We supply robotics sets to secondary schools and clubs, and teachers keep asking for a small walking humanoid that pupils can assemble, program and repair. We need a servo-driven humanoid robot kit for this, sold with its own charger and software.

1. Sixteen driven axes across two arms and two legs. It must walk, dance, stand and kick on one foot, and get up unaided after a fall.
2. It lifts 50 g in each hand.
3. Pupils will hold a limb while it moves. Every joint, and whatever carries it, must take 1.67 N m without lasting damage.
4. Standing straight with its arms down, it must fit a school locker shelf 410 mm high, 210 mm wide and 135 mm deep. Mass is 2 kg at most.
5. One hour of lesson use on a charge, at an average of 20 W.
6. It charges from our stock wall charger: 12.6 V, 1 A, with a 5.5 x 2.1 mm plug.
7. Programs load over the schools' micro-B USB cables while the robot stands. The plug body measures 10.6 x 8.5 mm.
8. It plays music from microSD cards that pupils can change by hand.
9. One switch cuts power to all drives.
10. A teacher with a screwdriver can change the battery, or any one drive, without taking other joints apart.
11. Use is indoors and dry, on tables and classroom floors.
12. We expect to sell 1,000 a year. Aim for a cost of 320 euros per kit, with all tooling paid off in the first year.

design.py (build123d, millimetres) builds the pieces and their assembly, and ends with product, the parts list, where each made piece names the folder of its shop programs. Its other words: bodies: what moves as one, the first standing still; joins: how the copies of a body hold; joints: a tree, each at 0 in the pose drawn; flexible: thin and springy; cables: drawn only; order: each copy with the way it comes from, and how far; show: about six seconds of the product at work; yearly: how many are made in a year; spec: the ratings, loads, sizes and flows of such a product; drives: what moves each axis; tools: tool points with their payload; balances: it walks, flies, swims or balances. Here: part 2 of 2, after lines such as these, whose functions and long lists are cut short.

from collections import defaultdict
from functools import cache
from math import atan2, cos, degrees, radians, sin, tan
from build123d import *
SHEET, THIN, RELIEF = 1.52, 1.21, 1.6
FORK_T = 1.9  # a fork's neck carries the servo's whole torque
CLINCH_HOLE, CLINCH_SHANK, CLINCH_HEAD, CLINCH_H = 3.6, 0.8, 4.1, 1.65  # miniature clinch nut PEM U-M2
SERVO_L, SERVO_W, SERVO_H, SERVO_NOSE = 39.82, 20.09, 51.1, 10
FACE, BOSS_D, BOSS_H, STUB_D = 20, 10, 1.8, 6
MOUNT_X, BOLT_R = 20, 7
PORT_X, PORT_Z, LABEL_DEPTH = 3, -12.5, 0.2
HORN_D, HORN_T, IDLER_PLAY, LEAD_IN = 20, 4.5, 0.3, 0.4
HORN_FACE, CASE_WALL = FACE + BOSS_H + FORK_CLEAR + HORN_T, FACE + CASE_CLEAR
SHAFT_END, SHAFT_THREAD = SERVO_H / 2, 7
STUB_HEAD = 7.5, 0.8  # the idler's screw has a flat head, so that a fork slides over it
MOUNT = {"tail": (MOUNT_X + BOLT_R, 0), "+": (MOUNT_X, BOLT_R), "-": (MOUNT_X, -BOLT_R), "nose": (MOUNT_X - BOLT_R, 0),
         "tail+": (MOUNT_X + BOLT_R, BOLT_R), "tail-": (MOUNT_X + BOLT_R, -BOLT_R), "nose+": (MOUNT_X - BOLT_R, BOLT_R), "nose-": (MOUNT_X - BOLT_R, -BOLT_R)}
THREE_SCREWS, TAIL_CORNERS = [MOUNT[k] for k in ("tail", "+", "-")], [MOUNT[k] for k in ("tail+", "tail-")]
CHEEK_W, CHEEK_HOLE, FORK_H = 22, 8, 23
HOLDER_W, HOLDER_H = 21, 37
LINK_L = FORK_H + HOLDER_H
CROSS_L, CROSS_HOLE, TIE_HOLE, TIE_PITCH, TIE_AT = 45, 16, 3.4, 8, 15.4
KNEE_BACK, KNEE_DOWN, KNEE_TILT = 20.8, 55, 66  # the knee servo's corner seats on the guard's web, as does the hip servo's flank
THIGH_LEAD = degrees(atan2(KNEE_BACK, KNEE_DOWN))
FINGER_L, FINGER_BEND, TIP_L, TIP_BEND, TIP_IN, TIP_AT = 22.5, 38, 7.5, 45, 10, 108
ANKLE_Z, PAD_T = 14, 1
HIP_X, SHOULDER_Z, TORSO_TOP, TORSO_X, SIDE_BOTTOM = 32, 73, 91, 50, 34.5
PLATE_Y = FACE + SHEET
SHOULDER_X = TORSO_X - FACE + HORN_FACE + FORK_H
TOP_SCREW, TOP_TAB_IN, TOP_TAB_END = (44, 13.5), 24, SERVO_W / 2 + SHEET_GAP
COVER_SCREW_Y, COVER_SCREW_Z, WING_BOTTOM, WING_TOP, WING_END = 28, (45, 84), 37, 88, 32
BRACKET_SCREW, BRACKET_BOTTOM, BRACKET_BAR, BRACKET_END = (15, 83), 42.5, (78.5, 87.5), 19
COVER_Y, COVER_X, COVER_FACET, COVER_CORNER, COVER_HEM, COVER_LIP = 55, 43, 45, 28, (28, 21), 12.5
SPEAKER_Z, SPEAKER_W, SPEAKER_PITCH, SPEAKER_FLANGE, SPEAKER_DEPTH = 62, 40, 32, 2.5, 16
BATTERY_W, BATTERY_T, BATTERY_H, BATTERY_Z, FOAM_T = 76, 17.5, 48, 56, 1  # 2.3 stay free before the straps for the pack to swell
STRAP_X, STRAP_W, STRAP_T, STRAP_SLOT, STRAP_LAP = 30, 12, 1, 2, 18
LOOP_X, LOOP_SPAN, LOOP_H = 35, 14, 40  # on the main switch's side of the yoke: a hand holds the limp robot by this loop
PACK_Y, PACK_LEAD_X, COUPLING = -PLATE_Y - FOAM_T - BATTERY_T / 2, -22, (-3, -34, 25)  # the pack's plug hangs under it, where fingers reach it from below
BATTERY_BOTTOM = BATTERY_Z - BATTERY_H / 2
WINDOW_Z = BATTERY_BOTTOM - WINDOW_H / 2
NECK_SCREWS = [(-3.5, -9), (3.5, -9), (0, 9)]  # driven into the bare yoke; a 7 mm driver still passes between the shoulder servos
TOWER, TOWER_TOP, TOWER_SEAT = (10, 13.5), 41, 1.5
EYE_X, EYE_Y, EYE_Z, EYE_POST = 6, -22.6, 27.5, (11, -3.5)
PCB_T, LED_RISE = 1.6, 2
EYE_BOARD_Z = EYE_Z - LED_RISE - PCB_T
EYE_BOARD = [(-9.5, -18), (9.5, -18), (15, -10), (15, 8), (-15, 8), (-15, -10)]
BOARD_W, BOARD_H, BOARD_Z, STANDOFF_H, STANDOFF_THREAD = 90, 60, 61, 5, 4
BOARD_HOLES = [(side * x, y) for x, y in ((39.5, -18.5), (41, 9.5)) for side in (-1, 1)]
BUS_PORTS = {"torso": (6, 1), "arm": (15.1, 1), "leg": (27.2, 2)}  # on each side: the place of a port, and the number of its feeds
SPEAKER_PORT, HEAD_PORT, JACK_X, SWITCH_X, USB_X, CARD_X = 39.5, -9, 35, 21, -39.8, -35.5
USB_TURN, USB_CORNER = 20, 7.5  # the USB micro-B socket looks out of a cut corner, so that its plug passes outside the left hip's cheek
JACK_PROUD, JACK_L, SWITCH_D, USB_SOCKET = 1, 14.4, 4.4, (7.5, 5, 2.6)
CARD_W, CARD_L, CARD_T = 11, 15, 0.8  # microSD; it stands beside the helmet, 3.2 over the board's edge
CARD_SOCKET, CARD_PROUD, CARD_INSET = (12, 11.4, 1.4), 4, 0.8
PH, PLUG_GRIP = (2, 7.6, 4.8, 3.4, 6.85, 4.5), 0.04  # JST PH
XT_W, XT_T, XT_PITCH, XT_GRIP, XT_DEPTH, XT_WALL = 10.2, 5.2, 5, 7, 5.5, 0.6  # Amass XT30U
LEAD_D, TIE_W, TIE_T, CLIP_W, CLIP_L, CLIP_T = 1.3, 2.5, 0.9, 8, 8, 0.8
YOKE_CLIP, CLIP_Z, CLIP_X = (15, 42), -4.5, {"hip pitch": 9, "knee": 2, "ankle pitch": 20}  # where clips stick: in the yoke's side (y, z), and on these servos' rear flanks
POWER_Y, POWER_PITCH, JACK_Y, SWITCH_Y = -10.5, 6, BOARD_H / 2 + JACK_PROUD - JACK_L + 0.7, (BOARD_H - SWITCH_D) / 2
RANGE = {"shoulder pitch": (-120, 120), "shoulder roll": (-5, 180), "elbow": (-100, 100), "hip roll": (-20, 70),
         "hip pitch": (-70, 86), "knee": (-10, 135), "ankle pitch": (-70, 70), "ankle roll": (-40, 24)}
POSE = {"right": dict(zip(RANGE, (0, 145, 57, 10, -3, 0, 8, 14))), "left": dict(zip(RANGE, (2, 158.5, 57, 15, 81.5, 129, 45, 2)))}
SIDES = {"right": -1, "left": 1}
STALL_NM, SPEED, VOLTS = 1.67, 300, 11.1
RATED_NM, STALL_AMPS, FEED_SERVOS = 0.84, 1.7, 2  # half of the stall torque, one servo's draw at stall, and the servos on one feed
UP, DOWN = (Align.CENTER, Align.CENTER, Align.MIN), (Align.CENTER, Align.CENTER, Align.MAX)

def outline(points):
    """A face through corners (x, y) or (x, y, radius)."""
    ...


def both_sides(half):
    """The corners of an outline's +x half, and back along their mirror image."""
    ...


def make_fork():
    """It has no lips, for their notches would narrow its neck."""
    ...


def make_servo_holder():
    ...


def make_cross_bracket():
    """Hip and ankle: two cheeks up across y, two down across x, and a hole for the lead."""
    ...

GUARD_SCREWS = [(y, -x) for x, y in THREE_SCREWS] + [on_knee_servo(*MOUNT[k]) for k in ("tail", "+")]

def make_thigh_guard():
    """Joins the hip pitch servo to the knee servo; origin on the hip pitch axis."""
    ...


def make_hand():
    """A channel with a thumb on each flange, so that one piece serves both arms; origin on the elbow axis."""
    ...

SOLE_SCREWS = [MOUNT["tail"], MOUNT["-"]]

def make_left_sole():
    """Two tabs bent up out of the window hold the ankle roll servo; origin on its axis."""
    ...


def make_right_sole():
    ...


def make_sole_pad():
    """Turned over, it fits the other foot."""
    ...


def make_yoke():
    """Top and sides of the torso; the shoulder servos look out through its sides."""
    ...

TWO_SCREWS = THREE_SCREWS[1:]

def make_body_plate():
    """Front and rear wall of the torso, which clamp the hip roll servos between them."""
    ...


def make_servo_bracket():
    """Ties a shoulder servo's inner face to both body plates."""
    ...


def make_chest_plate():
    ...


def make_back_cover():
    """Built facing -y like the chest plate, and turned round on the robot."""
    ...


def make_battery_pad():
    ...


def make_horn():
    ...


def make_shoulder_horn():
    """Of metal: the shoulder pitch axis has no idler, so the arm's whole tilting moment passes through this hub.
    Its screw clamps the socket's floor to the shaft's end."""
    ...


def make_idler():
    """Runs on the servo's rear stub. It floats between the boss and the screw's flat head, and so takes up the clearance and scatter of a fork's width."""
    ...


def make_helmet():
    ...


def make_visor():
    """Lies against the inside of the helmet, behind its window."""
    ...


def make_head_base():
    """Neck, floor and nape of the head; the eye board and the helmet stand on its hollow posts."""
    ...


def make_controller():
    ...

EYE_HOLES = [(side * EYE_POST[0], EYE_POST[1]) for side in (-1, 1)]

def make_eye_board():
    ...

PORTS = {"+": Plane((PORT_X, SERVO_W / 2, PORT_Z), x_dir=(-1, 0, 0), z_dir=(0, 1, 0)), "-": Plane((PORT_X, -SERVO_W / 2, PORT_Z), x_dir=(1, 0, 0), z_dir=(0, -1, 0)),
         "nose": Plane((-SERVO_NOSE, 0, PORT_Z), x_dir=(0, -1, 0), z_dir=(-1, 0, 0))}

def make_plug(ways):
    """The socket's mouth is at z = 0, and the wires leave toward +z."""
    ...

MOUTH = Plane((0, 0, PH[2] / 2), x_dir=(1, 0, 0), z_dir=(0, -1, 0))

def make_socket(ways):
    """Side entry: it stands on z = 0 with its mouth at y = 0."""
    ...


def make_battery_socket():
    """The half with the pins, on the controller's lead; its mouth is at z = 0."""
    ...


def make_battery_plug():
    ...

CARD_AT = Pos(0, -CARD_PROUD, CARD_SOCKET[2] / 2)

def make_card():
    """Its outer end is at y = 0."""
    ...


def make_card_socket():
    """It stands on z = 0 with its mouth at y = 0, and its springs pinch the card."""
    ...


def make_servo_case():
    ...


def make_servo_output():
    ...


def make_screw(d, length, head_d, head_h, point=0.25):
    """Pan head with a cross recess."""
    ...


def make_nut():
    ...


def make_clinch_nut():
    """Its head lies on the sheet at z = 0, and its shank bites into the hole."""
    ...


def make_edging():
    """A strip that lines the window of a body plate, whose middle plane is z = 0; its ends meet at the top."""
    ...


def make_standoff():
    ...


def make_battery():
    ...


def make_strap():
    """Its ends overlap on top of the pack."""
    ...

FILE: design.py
def make_loop():
    """A strap wound closely round the bar between two slots of the yoke's top, whose upper face is z = 0, and sewn there; the rest stands up as a loop."""
    with BuildPart() as loop:
        with BuildSketch(Plane.YZ), Locations((0, (LOOP_H - SHEET) / 2)):
            RectangleRounded(LOOP_SPAN + 2 * STRAP_T, LOOP_H + SHEET + 2 * STRAP_T, STRAP_T)
            Rectangle(LOOP_SPAN, LOOP_H + SHEET, mode=Mode.SUBTRACT)
            with Locations((LOOP_SPAN / 2 + 1.5 * STRAP_T, 0)):
                Rectangle(STRAP_T, STRAP_LAP)
            with Locations((0, (STRAP_T + SHEET - LOOP_H) / 2)):  # the turn that lies on the bar
                Rectangle(LOOP_SPAN, STRAP_T)
        extrude(amount=STRAP_W / 2, both=True)
    return loop.part


def make_tie():
    """Drawn tight through two holes of a cheek, whose outer face is y = 0, and round two flat leads that run along z."""
    inside, half = SHEET + 2 * LEAD_D, (TIE_PITCH - TIE_HOLE) / 2 + 0.3
    with BuildPart() as tie:
        with BuildSketch(), Locations((0, inside / 2 - SHEET)):
            RectangleRounded(2 * (half + TIE_T), inside + 2 * TIE_T, TIE_T)
            Rectangle(2 * half, inside, mode=Mode.SUBTRACT)
        extrude(amount=TIE_W / 2, both=True)
        with Locations((0, -SHEET - TIE_T, 0)):
            Box(4, 2.5, 4, align=(Align.CENTER, Align.MAX, Align.CENTER))
    return tie.part


def make_clip():
    """It sticks on z = 0, and its tongue presses a flat lead that runs along y."""
    low, high, edge = CLIP_T, CLIP_T + LEAD_D, CLIP_W / 2
    with BuildPart() as clip:
        with BuildSketch(Plane.XZ):
            add(outline([(-edge, 0), (edge, 0), (edge, low), (1.5 - edge, low), (1.5 - edge, high), (edge - 1.8, high), (edge - 1.2, high - 0.5), (edge - 0.2, high + 0.2),
                         (edge - 0.2, high + CLIP_T), (0.7 - edge, high + CLIP_T, 0.7), (0.7 - edge, low), (-edge, low)]))
        extrude(amount=CLIP_L / 2, both=True)
    return clip.part


SPEAKER_TAGS = [(side * 3, -15, 7) for side in (-1, 1)]


def make_speaker():
    """Its flange lies on z = 0, and its magnet points to +z."""
    with BuildPart() as speaker:
        with BuildSketch():
            RectangleRounded(SPEAKER_W, SPEAKER_W, 4)
            with GridLocations(SPEAKER_PITCH, SPEAKER_PITCH, 2, 2):
                Circle(1.2, mode=Mode.SUBTRACT)
        extrude(amount=SPEAKER_FLANGE)
        with Locations((0, 0, SPEAKER_FLANGE)):
            Cone(17, 10, 6, align=UP)
            Cylinder(11, SPEAKER_DEPTH - SPEAKER_FLANGE, align=UP)
        Cone(16.5, 6, 5, align=UP, mode=Mode.SUBTRACT)
        with Locations(SPEAKER_TAGS):
            Box(2, 6, 0.6, align=(Align.CENTER, Align.MIN, Align.CENTER))
    return speaker.part


def make_jack():
    """DC 5.5 x 2.1; it stands on z = 0 with its mouth at y = 0."""
    with BuildPart() as jack:
        Box(9, JACK_L, 11, align=(Align.CENTER, Align.MIN, Align.MIN))
        with BuildSketch(Plane.XZ), Locations((0, 6.5)):
            Circle(6.3 / 2)
            Circle(2 / 2, mode=Mode.SUBTRACT)
        extrude(amount=-9.5, mode=Mode.SUBTRACT)
    return jack.part


def make_usb_socket():
    """USB micro-B; it stands on z = 0 with its mouth at y = 0."""
    with BuildPart() as socket:
        Box(*USB_SOCKET, align=(Align.CENTER, Align.MIN, Align.MIN))
        with BuildSketch(Plane.XZ), Locations((0, USB_SOCKET[2] / 2)):
            add(outline(both_sides([(2.6, -0.9), (3.45, -0.1), (3.45, 0.9)])))
            Rectangle(3.6, 0.6, mode=Mode.SUBTRACT)
        extrude(amount=-4, mode=Mode.SUBTRACT)
    return socket.part


def make_switch():
    """Slide switch, drawn switched on; its knob points to -y."""
    with BuildPart() as switch:
        Box(8.6, SWITCH_D, 4.7, align=(Align.CENTER, Align.MIN, Align.MIN))
        with Locations((-1, 0, 2.5)):
            Box(3, 4, 3, align=(Align.CENTER, Align.MAX, Align.CENTER))
    return switch.part


LED_L = 5.3


def make_led():
    """3 mm lamp with bent leads; its tip is at y = 0, and the board at z = 0."""
    with BuildPart() as led:
        with BuildSketch(Plane.XY.offset(LED_RISE)):
            add(outline([(0, 0), (1.5, 0, 1.4), (1.5, LED_L - 1), (1.9, LED_L - 1), (1.9, LED_L), (0, LED_L)]))
        revolve(axis=Axis((0, 0, LED_RISE), (0, 1, 0)))
        with Locations((0, LED_L, 0)):
            Box(3, 1.5, LED_RISE + 0.25, align=(Align.CENTER, Align.MIN, Align.MIN))
    return led.part


# The skeleton. Each link's frame lies on the joint that carries it, square to the torso in the straight stance, but for the thigh's, which is tilted by THIGH_LEAD.
def chain(s):
    """Joint: the link that carries it, the link that it moves, its place there, its axis, and its angle in the straight stance."""
    roll, forward = (0, -s, 0), (-1, 0, 0)
    return {"shoulder pitch": ("torso", "shoulder", (s * SHOULDER_X, 0, SHOULDER_Z), forward, 0), "shoulder roll": ("shoulder", "upper arm", (0, 0, 0), roll, 0),
            "elbow": ("upper arm", "hand", (0, 0, -LINK_L), roll, 0), "hip roll": ("torso", "hip", (s * HIP_X, 0, 0), roll, 0),
            "hip pitch": ("hip", "thigh", (0, 0, -CROSS_L), forward, THIGH_LEAD), "knee": ("thigh", "shin", (0, KNEE_BACK, -KNEE_DOWN), (1, 0, 0), THIGH_LEAD),
            "ankle pitch": ("shin", "ankle", (0, 0, -LINK_L), forward, 0), "ankle roll": ("ankle", "foot", (0, 0, -CROSS_L), roll, 0)}


def link_name(side, link):
    return link if link == "torso" else f"{side} {link}"


LINK = {"torso": Location()}
for side, s in SIDES.items():
    for joint, (parent, child, at, axis, lead) in chain(s).items():
        LINK[link_name(side, child)] = LINK[link_name(side, parent)] * Location(at, axis, lead + POSE[side][joint])
STANCE = Pos(-HIP_X, 0, ANKLE_Z) * LINK["right foot"].inverse()
LINK = {name: STANCE * place for name, place in LINK.items()}


def frame(origin, x_dir, z_dir):
    return Location(Plane(origin, x_dir=x_dir, z_dir=z_dir))


def point(place, at=(0, 0, 0)):
    return (place * Pos(at)).position


def way(place, toward=(0, 0, 1)):
    return point(place, toward) - place.position


def numbers(vector):
    return [round(v, 4) for v in vector]


# Putting it together: each copy gets its place, its link and its step. Metric screws go in with thread locker; tapping screws lock in the plastic.
PLACES, BODIES, JOINS, SERVOS, ENDS, GRIPS = defaultdict(list), {name: [] for name in LINK}, [], {}, {}, {}
FLIP = Rot(180, 0, 0)


def copy(piece, link, place):
    PLACES[piece].append(place)
    BODIES[link].append(name := f"{piece}-{len(PLACES[piece])}")
    return name


def put(steps, piece, link, places, source=None, travel=10):
    """One step for copies that all come from one side: along their own z, unless source says otherwise."""
    places = places if isinstance(places, list) else [places]
    names = [copy(piece, link, place) for place in places]
    steps.append({"put": names, "from": numbers(source or way(places[0])), "travel": travel})
    return names[0]


def put_group(steps, name, group, source, travel):
    steps += [{"group": name, "steps": group}, {"put": [f"@{name}"], "from": numbers(source), "travel": travel}]


def screw_faces(steps, link, place, height, holes):
    """Screws through both cheeks of a bracket, at holes (x, y) about a servo's frame."""
    put(steps, "Tapping screw", link, [place * Pos(x, y, height) for x, y in holes])
    put(steps, "Tapping screw", link, [place * Pos(x, y, -height) * FLIP for x, y in holes])


def bolt_circle(clock=0):
    return [(BOLT_R * cos(radians(clock + 90 * k)), BOLT_R * sin(radians(clock + 90 * k))) for k in range(4)]


def put_plug(steps, key, link, place, socket, piece="Bus plug"):
    JOINS.append([put(steps, piece, link, place, travel=PH[5] + 1), socket, "press"])  # a plug locks by a ramp or latch, and pulls out by hand
    ENDS[key] = link, place * Pos(0, 0, PH[4] - PH[5]), PH[0]


def put_clip(steps, key, link, place, base):
    JOINS.append([put(steps, "Cable clip", link, place, travel=3), base, "glue"])  # the clip is self-adhesive
    GRIPS[key] = link, place * Pos(0, 0, CLIP_T + LEAD_D / 2), CLIP_L


def put_servo(steps, joint, case_link, place, horn_link, horn_place, source, travel=45):
    names = [copy("Servo case", case_link, place), copy("Servo output", horn_link, horn_place)]
    steps.append({"put": names, "from": numbers(source), "travel": travel})
    SERVOS[joint] = {"by": names, "case": (case_link, place), "horn": (horn_link, horn_place)}


def plug_servo(steps, joint, *ports):
    link, place = SERVOS[joint]["case"]
    for port in ports:
        put_plug(steps, (joint, port), link, place * Location(PORTS[port]), SERVOS[joint]["by"][0])


def put_horn(steps, joint):
    link, place = SERVOS[joint]["horn"]
    JOINS.append([put(steps, "Horn", link, place * Pos(0, 0, HORN_FACE), travel=5), SERVOS[joint]["by"][1], "press"])


def put_discs(steps, joint):
    """Both are fast before a bracket goes over them: the horn by its grip on the spline, the idler by its screw."""
    (link, place), (case_link, case) = SERVOS[joint]["horn"], SERVOS[joint]["case"]
    put_horn(steps, joint)
    put(steps, "Idler", link, place * FLIP * Pos(0, 0, HORN_FACE), travel=5)
    put(steps, "Stub screw", case_link, case * FLIP * Pos(0, 0, SHAFT_END))


def close_joint(steps, joint, t):
    """Screws a bracket of thickness t to a servo's horn and idler; the horn's own screw goes in through the cheek."""
    link, place = SERVOS[joint]["horn"]
    put(steps, "Horn screw", link, place * Pos(0, 0, HORN_FACE))
    screw_faces(steps, link, place, HORN_FACE + t, bolt_circle())


def long_link(joint, link, place, horn_link, horn_place, ports):
    """Shin or upper arm: a servo in its holder."""
    steps, web = [], place * frame((HOLDER_H, 0, 0), (0, 0, 1), (1, 0, 0))
    put(steps, "Servo holder", link, place)
    put(steps, "Fork", link, place * Pos(LINK_L, 0, 0) * Rot(0, 0, 180), way(web), 5)
    put(steps, "Link screw", link, [web * Pos(x, y, FORK_T) for x, y in bolt_circle(45)], travel=40)
    put(steps, "Nut", link, [web * Pos(x, y, -SHEET) * FLIP for x, y in bolt_circle(45)], travel=30)
    put_servo(steps, joint, link, place, horn_link, horn_place, way(place, (-1, 0, 0)))
    screw_faces(steps, link, place, CASE_WALL + SHEET, THREE_SCREWS)
    put_discs(steps, joint)
    plug_servo(steps, joint, *ports)
    return steps


def port_toward(place, link, toward):
    """The side socket of a servo that looks this way in its link."""
    return "+" if way(place, (0, 1, 0)).dot(way(LINK[link], toward)) > 0 else "-"


def clip_servo(steps, side, joint):
    """A clip in the label recess of the rear flank."""
    servo = SERVOS[f"{side} {joint}"]
    link, place = servo["case"]
    k = 1 if port_toward(place, link, (0, 1, 0)) == "+" else -1
    put_clip(steps, (side, joint), link, place * frame((CLIP_X[joint], k * (SERVO_W / 2 - LABEL_DEPTH), CLIP_Z), (0, 0, 1), (0, k, 0)), servo["by"][0])


def build_head():
    at, steps, eyes = LINK["torso"] * Pos(0, 0, TORSO_TOP), [], []
    board, helmet_steps = at * Pos(0, 0, EYE_BOARD_Z), []
    put(steps, "Head base", "torso", at)
    pcb = put(eyes, "Eye board", "torso", board)
    for s in SIDES.values():
        JOINS.append([put(eyes, "Eye lamp", "torso", board * Pos(s * EYE_X, EYE_Y, PCB_T)), pcb, "solder"])
    port = board * Pos(0, EYE_BOARD[3][1], PCB_T) * Rot(0, 0, 180)
    JOINS.append([socket := put(eyes, "Head socket", "torso", port), pcb, "solder"])
    put_plug(eyes, "eyes", "torso", port * Location(MOUTH), socket, "Head plug")
    put_group(steps, "eye board", eyes, way(at), 25)
    put(steps, "Tapping screw", "torso", [board * Pos(x, y, PCB_T) for x, y in EYE_HOLES], travel=20)
    JOINS.append([put(helmet_steps, "Helmet", "torso", at), put(helmet_steps, "Visor", "torso", at, -way(at), 40), "glue"])
    put_group(steps, "helmet", helmet_steps, way(at), 45)
    put(steps, "Helmet screw", "torso", [at * Pos(s * TOWER[0], TOWER[1], TOWER_TOP - TOWER_SEAT) * FLIP for s in SIDES.values()], travel=50)
    return steps


def put_clinch_nuts(steps, sheet, places):
    JOINS.extend([put(steps, "Clinch nut", "torso", place, travel=3), sheet, "press"] for place in places)  # clinched: the sheet flows into the shank


def body_plate(at):
    """A body plate with its clinch nuts, and the edging that keeps the leads off the window's rim."""
    steps = []
    plate = put(steps, "Body plate", "torso", at)
    for s in SIDES.values():
        put_clinch_nuts(steps, plate, [at * frame((s * (TORSO_X - SHEET), -COVER_SCREW_Y, z), (0, 0, 1), (-s, 0, 0)) for z in COVER_SCREW_Z])
        put_clinch_nuts(steps, plate, [at * Pos(s * TOP_SCREW[0], -TOP_SCREW[1], TORSO_TOP - 2 * SHEET) * FLIP])
    JOINS.append([put(steps, "Edging", "torso", at * frame((0, -FACE - SHEET / 2, WINDOW_Z), (1, 0, 0), (0, -1, 0)), travel=5), plate, "snap"])
    return steps


def build_top():
    """The yoke with the head and both shoulder servos; it lifts off the body plates as one."""
    at, steps = LINK["torso"], []
    yoke = put(steps, "Yoke", "torso", at)
    steps.append({"put": [loop := copy("Holding strap", "torso", at * Pos(-LOOP_X, 0, TORSO_TOP))], "in_place": "threaded"})
    JOINS.append([loop, yoke, "tie"])  # sewn closed
    put_group(steps, "head", build_head(), way(at), 10)
    put(steps, "Tapping screw", "torso", [at * Pos(x, y, TORSO_TOP - SHEET) * FLIP for x, y in NECK_SCREWS])
    for side, s in SIDES.items():
        joint, group, turned = f"{side} shoulder pitch", [], at * Rot(0, 0, 90 - 90 * s)
        place = at * frame((s * (TORSO_X - FACE), 0, SHOULDER_Z), (0, 0, -1), (s, 0, 0))
        horn = LINK[f"{side} shoulder"] * frame((-s * (FORK_H + HORN_FACE), 0, 0), (0, 1, 1), (s, 0, 0))
        bracket = put(group, "Servo bracket", "torso", turned)
        put_clinch_nuts(group, bracket, [turned * frame((BRACKET_SCREW[0], k * (FACE - THIN), BRACKET_SCREW[1]), (1, 0, 0), (0, -k, 0)) for k in (-1, 1)])
        put_servo(group, joint, "torso", place, f"{side} shoulder", horn, way(place), 15)
        put(group, "Tapping screw", "torso", [place * Pos(x, y, -FACE - THIN) * FLIP for x, y in THREE_SCREWS])
        plug_servo(group, joint, "+", "-")
        steps += [{"group": joint, "steps": group}, {"put": [f"@{joint}"], "path": [numbers(way(place) * -6), numbers(way(at) * -60)]}]
        put(steps, "Tapping screw", "torso", place * Pos(*MOUNT["tail"], FACE + SHEET))
        put(steps, "Shoulder horn", f"{side} shoulder", horn * Pos(0, 0, HORN_FACE), travel=5)
        put(steps, "Horn screw", f"{side} shoulder", horn * Pos(0, 0, HORN_FACE))
        put_clip(steps, (side, "yoke"), "torso", at * frame((s * TORSO_X, *YOKE_CLIP), (0, -1, 0), (-s, 0, 0)), yoke)
    return steps


def put_battery(steps, plate):
    """On the bare front plate, while both sides of the straps' slots are free. Later the straps only open on top."""
    at = LINK["torso"]
    pad = put(steps, "Battery pad", "torso", at * frame((0, -PLATE_Y, BATTERY_Z), (1, 0, 0), (0, -1, 0)), travel=15)
    battery = put(steps, "Battery", "torso", at * Pos(0, PACK_Y, BATTERY_Z), way(at, (0, -1, 0)), 15)
    ENDS["pack"] = "torso", at * frame((PACK_LEAD_X, COUPLING[1], BATTERY_BOTTOM), (0, 1, 0), (0, 0, -1)), XT_PITCH
    JOINS.append([pad, plate, "glue"])  # the pad is self-adhesive
    for s in SIDES.values():
        strap = copy("Battery strap", "torso", at * Pos(s * STRAP_X, -(FACE + PLATE_Y + FOAM_T + BATTERY_T) / 2, BATTERY_Z))
        steps.append({"put": [strap], "in_place": "threaded"})
        JOINS.extend([strap, held, "tie"] for held in (battery, plate))  # closed by its hooks and loops


BOARD_AT = LINK["torso"] * frame((0, PLATE_Y + STANDOFF_H, BOARD_Z), (-1, 0, 0), (0, 1, 0))


def build_torso():
    at = LINK["torso"]
    up, back, plates = way(at), way(at, (0, 1, 0)), (at, at * Rot(0, 0, 180))
    steps, rear = map(body_plate, plates)
    put_battery(steps, "Body plate-1")
    for side, s in SIDES.items():
        joint, place = f"{side} hip roll", at * frame((s * HIP_X, 0, 0), (0, 0, 1), (0, -1, 0))
        put_servo(steps, joint, "torso", place, f"{side} hip", LINK[f"{side} hip"] * frame((0, 0, 0), (0, 0, -1), (0, -1, 0)), back, 15)
        put(steps, "Tapping screw", "torso", [place * Pos(x, y, FACE + SHEET) for x, y in TWO_SCREWS])
        plug_servo(steps, joint, port_toward(place, "torso", (-s, 0, 0)))
    put(rear, "Standoff", "torso", [BOARD_AT * Pos(x, y, -STANDOFF_H) for x, y in BOARD_HOLES])
    put(rear, "Nut", "torso", [BOARD_AT * Pos(x, y, -STANDOFF_H - SHEET) * FLIP for x, y in BOARD_HOLES])
    put_group(steps, "rear plate", rear, back, 20)
    put(steps, "Tapping screw", "torso", [SERVOS[f"{side} hip roll"]["case"][1] * Pos(x, y, -FACE - SHEET) * FLIP for side in SIDES for x, y in TWO_SCREWS])
    for side in SIDES:
        put_discs(steps, f"{side} hip roll")
    put_group(steps, "top", build_top(), up, 60)
    put(steps, "Sheet screw", "torso", [at * Pos(s * TOP_SCREW[0], k * TOP_SCREW[1], TORSO_TOP) for s in (-1, 1) for k in (-1, 1)])
    for plate in plates:
        put(steps, "Sheet screw", "torso", [plate * frame((s * BRACKET_SCREW[0], -PLATE_Y, BRACKET_SCREW[1]), (1, 0, 0), (0, -1, 0)) for s in (-1, 1)])
    return steps


def build_electrics(steps):
    at, group, board = LINK["torso"], [], BOARD_AT
    lower, upper = lambda x: board * Pos(x, -BOARD_H / 2, PCB_T), lambda x, proud=0: board * Pos(x, BOARD_H / 2 + proud, PCB_T) * Rot(0, 0, 180)
    pcb = put(group, "Controller", "torso", board)
    ports = {f"{side} {port}": ("Leg" if feeds > 1 else "Bus", lower(-s * x)) for side, s in SIDES.items() for port, (x, feeds) in BUS_PORTS.items()}
    ports |= {"speaker": ("Speaker", lower(SPEAKER_PORT)), "head": ("Head", upper(HEAD_PORT))}
    usb = board * Pos(USB_X, (USB_CORNER - BOARD_W / 2 - USB_X) * tan(radians(USB_TURN)) - BOARD_H / 2, PCB_T) * Rot(0, 0, -USB_TURN)
    parts = ports | {"jack": ("Charging", upper(JACK_X, JACK_PROUD)), "card": ("Card", upper(CARD_X, -CARD_INSET)), "usb": ("USB", usb)}
    sockets = {key: put(group, f"{kind} socket", "torso", place) for key, (kind, place) in parts.items()}
    sockets["switch"] = put(group, "Main switch", "torso", upper(SWITCH_X))
    JOINS.extend([socket, pcb, "solder"] for socket in sockets.values())
    put_group(steps, "controller", group, way(board), 15)
    put(steps, "Sheet screw", "torso", [board * Pos(x, y, PCB_T) for x, y in BOARD_HOLES], travel=15)
    for key, (kind, place) in ports.items():
        put_plug(steps, key, "torso", place * Location(MOUTH), sockets[key], f"{kind} plug")
    for side in SIDES:
        link, place, pitch = ENDS[f"{side} leg"]
        outer = 1 if way(place, (1, 0, 0)).dot(way(at, (SIDES[side], 0, 0))) > 0 else -1
        ENDS.update({f"{side} {feed}": (link, place * Pos(k * outer * 1.5 * pitch, 0, 0), pitch) for feed, k in (("thigh", -1), ("ankle", 1))})
    JOINS.append([put(steps, "Music card", "torso", parts["card"][1] * CARD_AT, way(at), CARD_L), sockets["card"], "press"])
    coupling = at * frame(COUPLING, (0, 1, 0), (-1, 0, 0))
    socket = put(steps, "Battery socket", "torso", coupling, way(at, (0, -1, 0)), 15)
    JOINS.append([put(steps, "Battery plug", "torso", coupling, travel=XT_DEPTH + 1), socket, "press"])
    ENDS.update(plug=("torso", coupling * Pos(0, 0, XT_GRIP), XT_PITCH), socket=("torso", coupling * Pos(0, 0, -XT_DEPTH - XT_GRIP) * FLIP, XT_PITCH),
                pads=("torso", board * Pos(0, POWER_Y, PCB_T), POWER_PITCH))


SPEAKER_AT = LINK["torso"] * frame((0, COVER_Y - THIN, SPEAKER_Z), (1, 0, 0), (0, -1, 0))


def build_covers(steps):
    """Later, the covers' upper screws are reached with the shoulders turned a quarter."""
    at, group = LINK["torso"], []
    corners = [(x * SPEAKER_PITCH / 2, y * SPEAKER_PITCH / 2) for x in (-1, 1) for y in (-1, 1)]
    put(steps, "Chest plate", "torso", at, way(at, (0, -1, 0)), 25)
    put(group, "Back cover", "torso", at * Rot(0, 0, 180))
    put(group, "Speaker", "torso", SPEAKER_AT, travel=35)
    ENDS["tags"] = "torso", SPEAKER_AT * Pos(0, *SPEAKER_TAGS[1][1:]) * Rot(90, 0, 0), 2 * SPEAKER_TAGS[1][0]
    put(group, "Link screw", "torso", [SPEAKER_AT * Pos(x, y, -THIN) * FLIP for x, y in corners])
    put(group, "Nut", "torso", [SPEAKER_AT * Pos(x, y, SPEAKER_FLANGE) for x, y in corners], travel=35)
    put_group(steps, "back cover", group, way(at, (0, 1, 0)), 25)
    for s in SIDES.values():
        put(steps, "Sheet screw", "torso", [at * frame((s * (TORSO_X + THIN), k * COVER_SCREW_Y, z), (0, 0, 1), (s, 0, 0)) for k in (-1, 1) for z in COVER_SCREW_Z])


def build_leg(steps, side, s):
    """From the sole upward. Each joint opens again by the screws in its two cheeks, while the others stay together."""
    hip, thigh, shin, ankle, foot = (f"{side} {link}" for link in ("hip", "thigh", "shin", "ankle", "foot"))
    leg, up, down, outward, forward = [], (0, 0, 1), (0, 0, -1), (s, 0, 0), (0, -1, 0)
    sole = put(leg, f"{side.capitalize()} sole", foot, LINK[foot])
    pad = LINK[foot] * Pos(0, 0, PAD_T / 2 - ANKLE_Z) * Rot(0, 90 - 90 * s, 0) * Pos(0, 0, -PAD_T / 2)
    JOINS.append([put(leg, "Sole pad", foot, pad, way(LINK[foot], down), 3), sole, "glue"])
    joint, place = f"{side} ankle roll", LINK[foot] * frame((0, 0, 0), outward, forward)
    put_servo(leg, joint, foot, place, ankle, LINK[ankle] * frame((0, 0, -CROSS_L), up, forward), way(LINK[foot]), 20)
    screw_faces(leg, foot, place, CASE_WALL + SHEET, [(x, s * y) for x, y in SOLE_SCREWS])
    put_discs(leg, joint)
    plug_servo(leg, joint, port_toward(place, foot, up))
    put(leg, "Cross bracket", ankle, LINK[ankle] * Pos(0, 0, -CROSS_L / 2) * Rot(0, 0, 90), travel=30)
    close_joint(leg, joint, SHEET)

    joint, place = f"{side} ankle pitch", LINK[shin] * frame((0, 0, -LINK_L), up, outward)
    group = long_link(joint, shin, place, ankle, LINK[ankle] * frame((0, 0, 0), down, outward), ("nose", port_toward(place, shin, (0, 1, 0))))
    clip_servo(group, side, "ankle pitch")
    put_group(leg, shin, group, way(LINK[ankle]), 30)
    close_joint(leg, joint, SHEET)

    group, tilt = [], radians(KNEE_TILT)
    put(group, "Thigh guard", thigh, LINK[thigh])
    for joint, place, horn_link, horn_place in (
            (f"{side} hip pitch", LINK[thigh] * frame((0, 0, 0), down, outward), hip, LINK[hip] * frame((0, 0, -CROSS_L), up, outward)),
            (f"{side} knee", LINK[thigh] * frame((0, KNEE_BACK, -KNEE_DOWN), (0, -sin(tilt), cos(tilt)), outward), shin, LINK[shin] * frame((0, 0, 0), down, outward))):
        put_servo(group, joint, thigh, place, horn_link, horn_place, way(place, (-1, 0, 0)), 25)
        put_discs(group, joint)
        plug_servo(group, joint, port_toward(place, thigh, (0, 1, 1)))
    plug_servo(group, f"{side} hip pitch", "nose")
    for joint in ("hip pitch", "knee"):
        clip_servo(group, side, joint)
    for k in (-1, 1):
        put(group, "Tapping screw", thigh, [LINK[thigh] * frame((k * (CASE_WALL + THIN), y, z), up, (k, 0, 0)) for y, z in GUARD_SCREWS])
    put_group(leg, thigh, group, way(LINK[shin]), 30)
    close_joint(leg, f"{side} knee", FORK_T)
    cross = put(leg, "Cross bracket", hip, LINK[hip] * Pos(0, 0, -CROSS_L / 2), travel=30)
    close_joint(leg, f"{side} hip pitch", SHEET)
    put_group(steps, f"{side} leg", leg, way(LINK[hip], down), 30)
    close_joint(steps, f"{side} hip roll", SHEET)
    at = LINK[hip] * Pos(0, HORN_FACE + SHEET, -TIE_AT)
    steps.append({"put": [tie := copy("Cable tie", hip, at)], "in_place": "tied"})
    JOINS.append([tie, cross, "tie"])
    GRIPS.update({(side, f"tie {layer}"): (hip, at * frame((0, (layer - 0.5) * LEAD_D, 0), (1, 0, 0), (0, 1, 0)), TIE_W) for layer in (1, 2)})


def build_arm(steps, side, s):
    shoulder, arm, hand = (f"{side} {link}" for link in ("shoulder", "upper arm", "hand"))
    up, down, inward, forward = (0, 0, 1), (0, 0, -1), (-s, 0, 0), (0, -1, 0)
    fork = LINK[shoulder] * frame((0, 0, 0), inward, forward)
    put(steps, "Fork", shoulder, fork, -way(LINK[shoulder], inward), 10)
    put(steps, "Link screw", shoulder, [SERVOS[f"{side} shoulder pitch"]["horn"][1] * Pos(x, y, HORN_FACE + FORK_T) for x, y in bolt_circle()])
    place = LINK[arm] * frame((0, 0, 0), down, forward)
    limb, group = long_link(f"{side} shoulder roll", arm, place, shoulder, fork, ("nose", port_toward(place, arm, inward))), []
    joint, place = f"{side} elbow", LINK[hand] * frame((0, 0, 0), down, forward)
    put(group, "Hand", hand, LINK[hand] * Rot(0, 0, 90 - 90 * s))
    put_servo(group, joint, hand, place, arm, LINK[arm] * frame((0, 0, -LINK_L), up, forward), way(LINK[hand]), 12)
    put(group, "Tapping screw", hand, place * Pos(*MOUNT["tail"], CASE_WALL + SHEET))
    put(group, "Tapping screw", hand, [place * Pos(x, y, -CASE_WALL - SHEET) * FLIP for x, y in TAIL_CORNERS])
    put_discs(group, joint)
    plug_servo(group, joint, port_toward(place, hand, inward))
    put_group(limb, hand, group, way(LINK[arm], down), 30)
    close_joint(limb, joint, FORK_T)
    put_group(steps, f"{side} arm", limb, -way(LINK[shoulder], inward), 30)
    close_joint(steps, f"{side} shoulder roll", FORK_T)


ORDER = build_torso()
build_electrics(ORDER)
for side, s in SIDES.items():
    build_leg(ORDER, side, s)
build_covers(ORDER)
for side, s in SIDES.items():
    build_arm(ORDER, side, s)


def joints():
    for side, s in SIDES.items():
        for joint, (parent, child, _, axis, _) in chain(s).items():
            on, moves = link_name(side, parent), link_name(side, child)
            at = SERVOS[f"{side} {joint}"]["case"][1].position
            yield {"name": f"{side} {joint}", "type": "hinge", "on": on, "moves": moves, "at": numbers(at), "axis": [round(v, 7) for v in way(LINK[on], axis)],
                   "range": [end - POSE[side][joint] for end in RANGE[joint]]}


def past(link, *places):
    return [(link, *place) for place in places]


# Free lengths, and what the whole range takes of them: shoulder 133 (130), hip roll 48 (45), hip pitch 88 (84) and 68 (65), knee 53 (49), ankle 66 (54)
UNDER_ARM = [*past("torso", (15, 27, 24), (15, 17, 28), (23, 14, 33), (37, 15, 51), (44, 15, 53)), "yoke", *past("torso", (54, 21, 14), (53, 39, 9), (54, 53, 21), (62, 45, 35))]
THIGH_FEED, ANKLE_FEED = [*past("hip", (-7, 35, 11), (-4, 35, -3)), "tie 1"], [*past("hip", (1, 39, 10), (1, 39, 1)), "tie 2"]
BEHIND_THIGH, BEHIND_SHIN = ["hip pitch", ("thigh", -4, 12, -31), "knee"], ["ankle pitch", *past("shin", (-5, 12, -47), (-6, 17, -53), (-10, 17, -56))]
BOTH_WAYS = {
    "torso feed": past("torso", (6, 27, 24), (7, 19, 26), (7, 14, 29), (9, 12, 36), (11, 14, 45), (17, 17, 67)),
    "waist": past("torso", (17, -17, 66), (17, -13, 44), (15, 1, 24), (10, 9, 9)),
    "elbow": past("upper arm", (-18, 15, -7), (-5, 28, -22), (-4, 33, -32), (-4, 35, -38)) + past("hand", (2, 37, 8), (-18, 17, 0)),
    "thigh": past("thigh", (-13, 19, -10), (-18, 14, -24), (-25, 13, -33), (-24, 20, -37), (-15, 24, -38)),
}
WAYS = {
    "right": {
        **BOTH_WAYS,
        "arm feed": UNDER_ARM + past("torso", (66, 20, 44)),
        "thigh feed": THIGH_FEED + past("hip", (-4, 30, -24), (-12, 27, -25), (-12, 19, -19), (2, 14, -17), (10, 6, -17), (4, 0, -21), (-5, 1, -26)),
        "ankle feed": [*ANKLE_FEED, *past("hip", (10, 36, -34), (16, 25, -39)), ("thigh", 7, 15, 9), *BEHIND_THIGH, ("thigh", -4, 46, -53), ("shin", -4, 22, -18), *BEHIND_SHIN],
        "ankle": past("ankle", (-13, -3, -19), (-9, -16, -17), (0, -12, -15), (-3, 0, -21), (-3, 9, -27), (-1, 12, -30)),
    },
    "left": {
        **BOTH_WAYS,
        "arm feed": UNDER_ARM + past("torso", (69, 20, 44)),
        "thigh feed": THIGH_FEED + past("hip", (-6, 29, -25), (-14, 23, -24), (-15, 17, -20), (-7, 6, -18), (-2, 5, -23), (-2, 14, -34), (-9, 19, -45)),
        "ankle feed": [*ANKLE_FEED, ("hip", 1, 30, -35), *past("thigh", (-2, 0, 22), (-4, 12, 11)), *BEHIND_THIGH,
                       *past("thigh", (-2, 31, -47), (3, 31, -46), (6, 23, -41), (5, 19, -37)), *past("shin", (2, 16, -20), (-1, 15, -26)), *BEHIND_SHIN],
        "ankle": past("ankle", (-9, 14, -14), (0, 17, -15), (9, 11, -13), (8, 1, -16), (3, 1, -22), (2, 10, -27)),
    },
}
TORSO_WAYS = {
    "pack": [],
    "battery": past("torso", (17, -26, 26), (12, -14, 26), (1, 1, 27), (0, 22, 25), (0, 37, 31), (0, 38, 45)),
    "speaker": past("torso", (-5, 46, 36), (-22, 41, 22), (-34, 34, 21)),
    "head": past("torso", (6, 26, 115)),
}
# Cores: diameter and colours. Bus: 24 AWG; battery: 16 AWG in FEP
BUS_WIRE, BATTERY_WIRE, SPEAKER_WIRE, HEAD_WIRE = (LEAD_D, ["black"] * 3), (2.2, ["red", "black"]), (1, ["red", "black"]), (1, ["black"] * 4)


def lead(start, end, stations, wire, side="left"):
    """The cores of one flat lead, side by side. It lies flat in its clips, and is twisted so that each core joins two pins of the same number."""
    (first, out, out_pitch), (last, into, into_pitch), (d, colours) = ENDS[start], ENDS[end], wire
    nodes = [(first, out.position, way(out), way(out, (1, 0, 0)))]  # link, place, and heading and breadth where these are fixed
    for station in stations:
        if isinstance(station, str):
            link, grip, length = GRIPS[side, station]
            along = way(grip, (0, 1, 0)) * (1 if way(grip, (0, 1, 0)).dot(grip.position - nodes[-1][1]) > 0 else -1)
            nodes += [(link, grip.position + along * (k * length / 2), along, way(grip, (1, 0, 0))) for k in (-1, 1)]
        else:
            link, x, y, z = link_name(side, station[0]), *station[1:]
            nodes.append((link, point(LINK[link], (SIDES[side] * x, y, z)), None, None))
    nodes.append((last, into.position, -way(into), way(into, (1, 0, 0))))
    links, places, fixed, flats = zip(*nodes)
    headings = [heading or ((places[k] - places[k - 1]).normalized() + (places[k + 1] - places[k]).normalized()).normalized() for k, heading in enumerate(fixed)]
    across, held = [flats[0]], 0
    for k, (before, heading) in enumerate(zip(headings, headings[1:]), 1):
        across.append(across[-1] - (before + heading) * (across[-1].dot(heading) / (1 + before.dot(heading))))
        if flats[k]:
            flat = -flats[k] if k < len(nodes) - 1 and across[k].dot(flats[k]) < 0 else flats[k]
            twist = degrees(atan2(across[k].cross(flat).dot(heading), across[k].dot(flat)))
            across[held:], held = [across[i].rotate(Axis((0, 0, 0), headings[i]), twist * (i - held) / (k - held)) for i in range(held, k + 1)], k
    pitches = [out_pitch, *[d] * (len(nodes) - 2), into_pitch]
    return [{"d": d, "finish": f"{colour} rubber", "through": [[link, numbers(at + breadth * pitch * (k - (len(colours) - 1) / 2)), numbers(heading)]
                                                              for link, at, breadth, pitch, heading in zip(links, places, across, pitches, headings)]} for k, colour in enumerate(colours)]


def bus_leads(side):
    """The two plugs of each lead. A feed goes from the controller to one servo, and a second lead from there to one more."""
    pitch, roll, elbow, hip_roll, hip_pitch, knee, ankle_pitch, ankle_roll = (f"{side} {joint}" for joint in RANGE)
    rear, front = ((pitch, port_toward(SERVOS[pitch]["case"][1], "torso", (0, y, 0))) for y in (1, -1))
    flank = {key[0]: key for key in ENDS if key[1] in ("+", "-")}
    return {"torso feed": (f"{side} torso", rear), "waist": (front, flank[hip_roll]),
            "arm feed": (f"{side} arm", (roll, "nose")), "elbow": (flank[roll], flank[elbow]),
            "thigh feed": (f"{side} thigh", (hip_pitch, "nose")), "thigh": (flank[hip_pitch], flank[knee]),
            "ankle feed": (f"{side} ankle", flank[ankle_pitch]), "ankle": ((ankle_pitch, "nose"), flank[ankle_roll])}


TORSO_LEADS = {"pack": ("pack", "plug", BATTERY_WIRE), "battery": ("socket", "pads", BATTERY_WIRE), "speaker": ("tags", "speaker", SPEAKER_WIRE), "head": ("eyes", "head", HEAD_WIRE)}
LEADS = [core for name, (start, end, wire) in TORSO_LEADS.items() for core in lead(start, end, TORSO_WAYS[name], wire)]
LEADS += [core for side in SIDES for name, plugs in bus_leads(side).items() for core in lead(*plugs, WAYS[side][name], BUS_WIRE, side)]

STAND = tuple(POSE["right"].values())[3:6]
DANCE = [(1.1, (0, 100, 20, *STAND, 6, 15), (0, 100, 20, 15, 70, 100, 30, 2)),
         (1.1, (-45, 30, 0, *STAND, 5, 13), (-45, 30, 0, 12, 70, 25, -10, 0)),
         (1.2, (90, 15, 0, *STAND, 4, 16), (-45, 60, -30, 15, -25, 65, -10, 0)),
         (1.1, (-45, 70, -20, *STAND, 5, 17), (90, 30, 0, 50, 0, 30, 15, -25)),
         (1.2, (-20, 90, 20, 6, 34, 80, 49, 19), (-20, 70, 45, 15, 15, 70, 35, 10)),
         (1.3, POSE["right"].values(), POSE["left"].values())]
SHOW = [{"move": {f"{side} {joint}": angle - POSE[side][joint] for side, angles in zip(SIDES, both) for joint, angle in zip(RANGE, angles)}, "seconds": seconds} for seconds, *both in DANCE]

if __name__ == "__main__":
    def copies(piece, shape):
        return [place * shape for place in PLACES[piece]]

    assembly = Compound(children=[
        *copies("Yoke", make_yoke()),  # Yoke
        *copies("Body plate", make_body_plate()),  # Body plate
        *copies("Servo bracket", make_servo_bracket()),  # Servo bracket
        *copies("Chest plate", make_chest_plate()),  # Chest plate
        *copies("Back cover", make_back_cover()),  # Back cover
        *copies("Helmet", make_helmet()),  # Helmet
        *copies("Visor", make_visor()),  # Visor
        *copies("Head base", make_head_base()),  # Head base
        *copies("Fork", make_fork()),  # Fork
        *copies("Servo holder", make_servo_holder()),  # Servo holder
        *copies("Cross bracket", make_cross_bracket()),  # Cross bracket
        *copies("Thigh guard", make_thigh_guard()),  # Thigh guard
        *copies("Hand", make_hand()),  # Hand
        *copies("Left sole", make_left_sole()),  # Left sole
        *copies("Right sole", make_right_sole()),  # Right sole
        *copies("Sole pad", make_sole_pad()),  # Sole pad
        *copies("Horn", make_horn()),  # Horn
        *copies("Shoulder horn", make_shoulder_horn()),  # Shoulder horn
        *copies("Idler", make_idler()),  # Idler
        *copies("Controller", make_controller()),  # Controller
        *copies("Eye board", make_eye_board()),  # Eye board
        *copies("Battery pad", make_battery_pad()),  # Battery pad
        *copies("Servo case", make_servo_case()),  # Servo case
        *copies("Servo output", make_servo_output()),  # Servo output
        *copies("Battery", make_battery()),  # Battery
        *copies("Battery strap", make_strap()),  # Battery strap
        *copies("Holding strap", make_loop()),  # Holding strap
        *copies("Speaker", make_speaker()),  # Speaker
        *copies("Eye lamp", make_led()),  # Eye lamp
        *copies("Main switch", make_switch()),  # Main switch
        *copies("Charging socket", make_jack()),  # Charging socket
        *copies("USB socket", make_usb_socket()),  # USB socket
        *copies("Bus socket", make_socket(3)),  # Bus socket
        *copies("Bus plug", make_plug(3)),  # Bus plug
        *copies("Leg socket", make_socket(6)),  # Leg socket
        *copies("Leg plug", make_plug(6)),  # Leg plug
        *copies("Head socket", make_socket(4)),  # Head socket
        *copies("Head plug", make_plug(4)),  # Head plug
        *copies("Speaker socket", make_socket(2)),  # Speaker socket
        *copies("Speaker plug", make_plug(2)),  # Speaker plug
        *copies("Battery socket", make_battery_socket()),  # Battery socket
        *copies("Battery plug", make_battery_plug()),  # Battery plug
        *copies("Card socket", make_card_socket()),  # Card socket
        *copies("Music card", make_card()),  # Music card
        *copies("Cable tie", make_tie()),  # Cable tie
        *copies("Cable clip", make_clip()),  # Cable clip
        *copies("Standoff", make_standoff()),  # Standoff
        *copies("Tapping screw", make_screw(2, 6, 3.8, 1.66, point=1.6)),  # Tapping screw
        *copies("Helmet screw", make_screw(2, 8, 3.8, 1.66, point=1.6)),  # Helmet screw
        *copies("Sheet screw", make_screw(2, 5, 4, 1.6)),  # Sheet screw
        *copies("Link screw", make_screw(2, 6, 4, 1.6)),  # Link screw
        *copies("Horn screw", make_screw(3, 6, 5.6, 2.4)),  # Horn screw
        *copies("Stub screw", make_screw(3, 6, *STUB_HEAD)),  # Stub screw
        *copies("Nut", make_nut()),  # Nut
        *copies("Clinch nut", make_clinch_nut()),  # Clinch nut
        *copies("Edging", make_edging()),  # Edging
    ])


def made(name, material, finish):
    return {"folder": name.lower().replace(" ", "_"), "material": material, "finish": finish}


def thread(male, d, pitch, start, end):
    return {"male": male, "d": d, "pitch": pitch, "from": [0, 0, start], "to": [0, 0, end]}


SHEET_PIECES = ("Yoke", "Body plate", "Servo bracket", "Chest plate", "Back cover", "Fork", "Servo holder", "Cross bracket", "Thigh guard", "Hand", "Left sole", "Right sole")
SERVO = "bus servo LX-824HV, 11.1 V, 1.67 N m at stall, metal gears, potentiometer and driver board inside"
WHITE_NYLON = {"material": "PA6", "finish": "white plastic"}

product = {
    "name": "16-axis educational humanoid robot",
    "yearly": 1000,
    "pieces": {
        **{name: made(name, "aluminium 5052-H32", "white paint") for name in SHEET_PIECES},
        "Helmet": made("Helmet", "ABS", "white plastic"),
        "Visor": made("Visor", "PC", "#14141c plastic"),
        "Head base": made("Head base", "ABS", "black plastic"),
        "Horn": made("Horn", "PA6-GF30", "black plastic"),
        "Shoulder horn": made("Shoulder horn", "aluminium 6061-T6", "black anodised aluminium") | {"threads": [{**thread(False, 2, 0.4, 0, -HORN_T), "from": [x, y, 0], "to": [x, y, -HORN_T]} for x, y in bolt_circle()]},
        "Idler": made("Idler", "acetal (POM)", "black plastic"),
        "Sole pad": made("Sole pad", "rubber", "black rubber"),
        "Battery pad": made("Battery pad", "foam", "black foam"),
        "Controller": made("Controller", "FR4", "black plastic"),
        "Eye board": made("Eye board", "FR4", "black plastic"),
        "Servo case": {"bought": SERVO, "material": "PA6-GF30", "finish": "black plastic", "grams": 54.5, "threads": [thread(False, 3, 0.5, -SHAFT_END, SHAFT_THREAD - SHAFT_END)]},
        "Servo output": {"bought": SERVO, "material": "steel C45", "finish": "steel", "grams": 2.5, "threads": [thread(False, 3, 0.5, SHAFT_END, SHAFT_END - SHAFT_THREAD)]},
        "Battery": {"bought": "LiPo battery pack 3S 11.1 V 2000 mAh 10C (15C for 10 s) with protection and balancing board and its thermistor", "finish": "dark grey plastic", "grams": 135},
        "Battery strap": {"bought": "hook-and-loop strap 12 x 160", "material": "fabric", "finish": "black fabric", "grams": 1},
        "Holding strap": {"bought": "strap of polyester band 12 x 1, 150 long, sewn closed", "material": "fabric", "finish": "black fabric", "flexible": True, "grams": 1},
        "Speaker": {"bought": "speaker 40 mm 4 ohm 5 W", "finish": "black plastic", "grams": 26},
        "Eye lamp": {"bought": "LED 3 mm blue 20 mA, leads bent", "finish": "#2a5cff plastic", "grams": 0.1},
        "Main switch": {"bought": "slide switch SPDT 30 V 0.1 A, angled", "finish": "black plastic", "grams": 0.6},
        "Charging socket": {"bought": "DC socket 5.5 x 2.1 PJ-102AH 24 V 5 A", "finish": "black plastic", "grams": 1.5},
        "USB socket": {"bought": "USB micro-B socket, surface-mounted", "finish": "steel", "grams": 0.3},
        **{f"{kind} {part}": {"bought": f"JST PH {ways}-way {part}", **WHITE_NYLON, "grams": grams}
           for kind, ways, grams in (("Bus", 3, 0.2), ("Leg", 6, 0.4), ("Head", 4, 0.3), ("Speaker", 2, 0.2)) for part in ("socket", "plug")},
        **{f"Battery {part}": {"bought": f"XT30U 2-way {part}, 15 A, 30 A peak", "material": "PA6", "finish": "yellow plastic", "grams": 1} for part in ("socket", "plug")},
        "Card socket": {"bought": "microSD socket Molex 104031-0811", "finish": "steel", "grams": 0.4},
        "Music card": {"bought": "microSD card", "finish": "black plastic", "grams": 0.3},
        "Cable tie": {"bought": "cable tie 2.5 x 60", "material": "PA6", "finish": "black plastic", "flexible": True, "grams": 0.1},
        "Cable clip": {"bought": "self-adhesive flat cable clip 8 x 8", "material": "PA6", "finish": "black plastic", "grams": 0.2},
        "Standoff": {"bought": "hexagon standoff M2 x 5 + 4", "material": "brass C360", "finish": "brass",
                     "threads": [thread(True, 2, 0.4, 0, -STANDOFF_THREAD), thread(False, 2, 0.4, STANDOFF_H, STANDOFF_H - STANDOFF_THREAD)]},
        "Tapping screw": {"bought": "TAPPING 2x6", "finish": "nickel"},
        "Helmet screw": {"bought": "TAPPING 2x8", "finish": "nickel"},
        "Sheet screw": {"bought": "ISO7045 M2x5", "finish": "nickel"},
        "Link screw": {"bought": "ISO7045 M2x6", "finish": "nickel"},
        "Horn screw": {"bought": "ISO7045 M3x6", "finish": "blackened steel"},
        "Stub screw": {"bought": "wafer head screw M3x6, head 7.5 x 0.8", "material": "cold-heading steel C10C", "finish": "nickel", "threads": [thread(True, 3, 0.5, 0, -6)]},
        "Nut": {"bought": "ISO4032 M2", "finish": "nickel"},
        "Clinch nut": {"bought": "miniature clinch nut PEM U-M2, knurled", "material": "stainless steel 304", "finish": "steel", "threads": [thread(False, 2, 0.4, CLINCH_H, -CLINCH_SHANK)]},
        "Edging": {"bought": "grommet edging for 1.6 sheet, 93 long", **WHITE_NYLON, "flexible": True},
    },
    "bodies": BODIES,
    "joins": JOINS,
    "joints": list(joints()),
    "drives": [{"joint": joint, "by": servo["by"], "rated": RATED_NM, "peak": STALL_NM, "speed": SPEED, "brake": False} for joint, servo in SERVOS.items()],
    "tools": [{"on": f"Hand-{k}", "at": numbers(point(LINK[f"{side} hand"], (-s * TIP_IN, 0, -TIP_AT))), "payload_kg": 0.05} for k, (side, s) in enumerate(SIDES.items(), 1)],
    "balances": True,
    # Rails
    #   11.1 V, 13.7 A with all drives at their rating and 27.2 A with all stalled: the pack (20 A, 30 A for 10 s), by its XT30 plug (15 A, 30 A peak) and two 16 AWG wires,
    #     through a 30 A blade fuse in a holder and two transistors that the main switch works; that switch is the stop, and off cuts all drives
    #   12.6 V, 1 A: the wall charger, from its socket through a limiter (1.4 A at most, shut above 13 V), a transistor that lets no current back and a fuse of its own to the pack, which so ends at nearly 4.2 V a cell.
    #     The pack's own board balances the cells, reads its thermistor and cuts off on heat, overcharge, deep discharge or a short
    #   5 V, 2 A: step-down converter on the controller, for the amplifier and the spare serial port
    #   3.3 V, 0.8 A: regulator on the 5 V rail, for microcontroller, flash, inertial sensor, music decoder, card, buzzer, radios and eyes
    # Drives: each servo holds its motor (0.86 A at its rating, 1.7 A at stall), bridge and potentiometer, and passes the bus on; there are no brakes and no fans.
    # Eight feeds of three cores (ground, 11.1 V, half-duplex data) serve two servos each: 1.7 A at their rating, on 24 AWG and PH plugs that bear 2 A for good.
    # Each has an electronic fuse that opens above 2 A after a delay, and so cuts off two stalled servos, which draw 3.4 A.
    #   J3 right and J4 left, fuses F3 and F4: shoulder pitch, hip roll
    #   J5 right and J6 left, fuses F5 and F6: shoulder roll, elbow
    #   J7 right and J8 left, two feeds each, fuses F7 to F10: hip pitch, knee; ankle pitch, ankle roll
    # Sensors: the inertial sensor on the controller's I2C bus; the battery's voltage by a divider and its current by two shunts and an amplifier, on two analogue inputs, with the buzzer as alarm.
    #   Above 15 A for a second the controller stops the motion and holds the pose.
    # Head: J9, by four cores (ground, 3.3 V, two of serial data) to the eye lamps and the Bluetooth module
    # Speaker: J10, by two cores from the amplifier's bridge
    "cables": LEADS,
    "order": ORDER,
    "show": SHOW,
    "spec": {"grams": 1700, "volts": VOLTS, "watts": 20, "run_hours": 1, "loads": [{"joint": f"right {joint}", "newton_metres": STALL_NM} for joint in RANGE]},
}
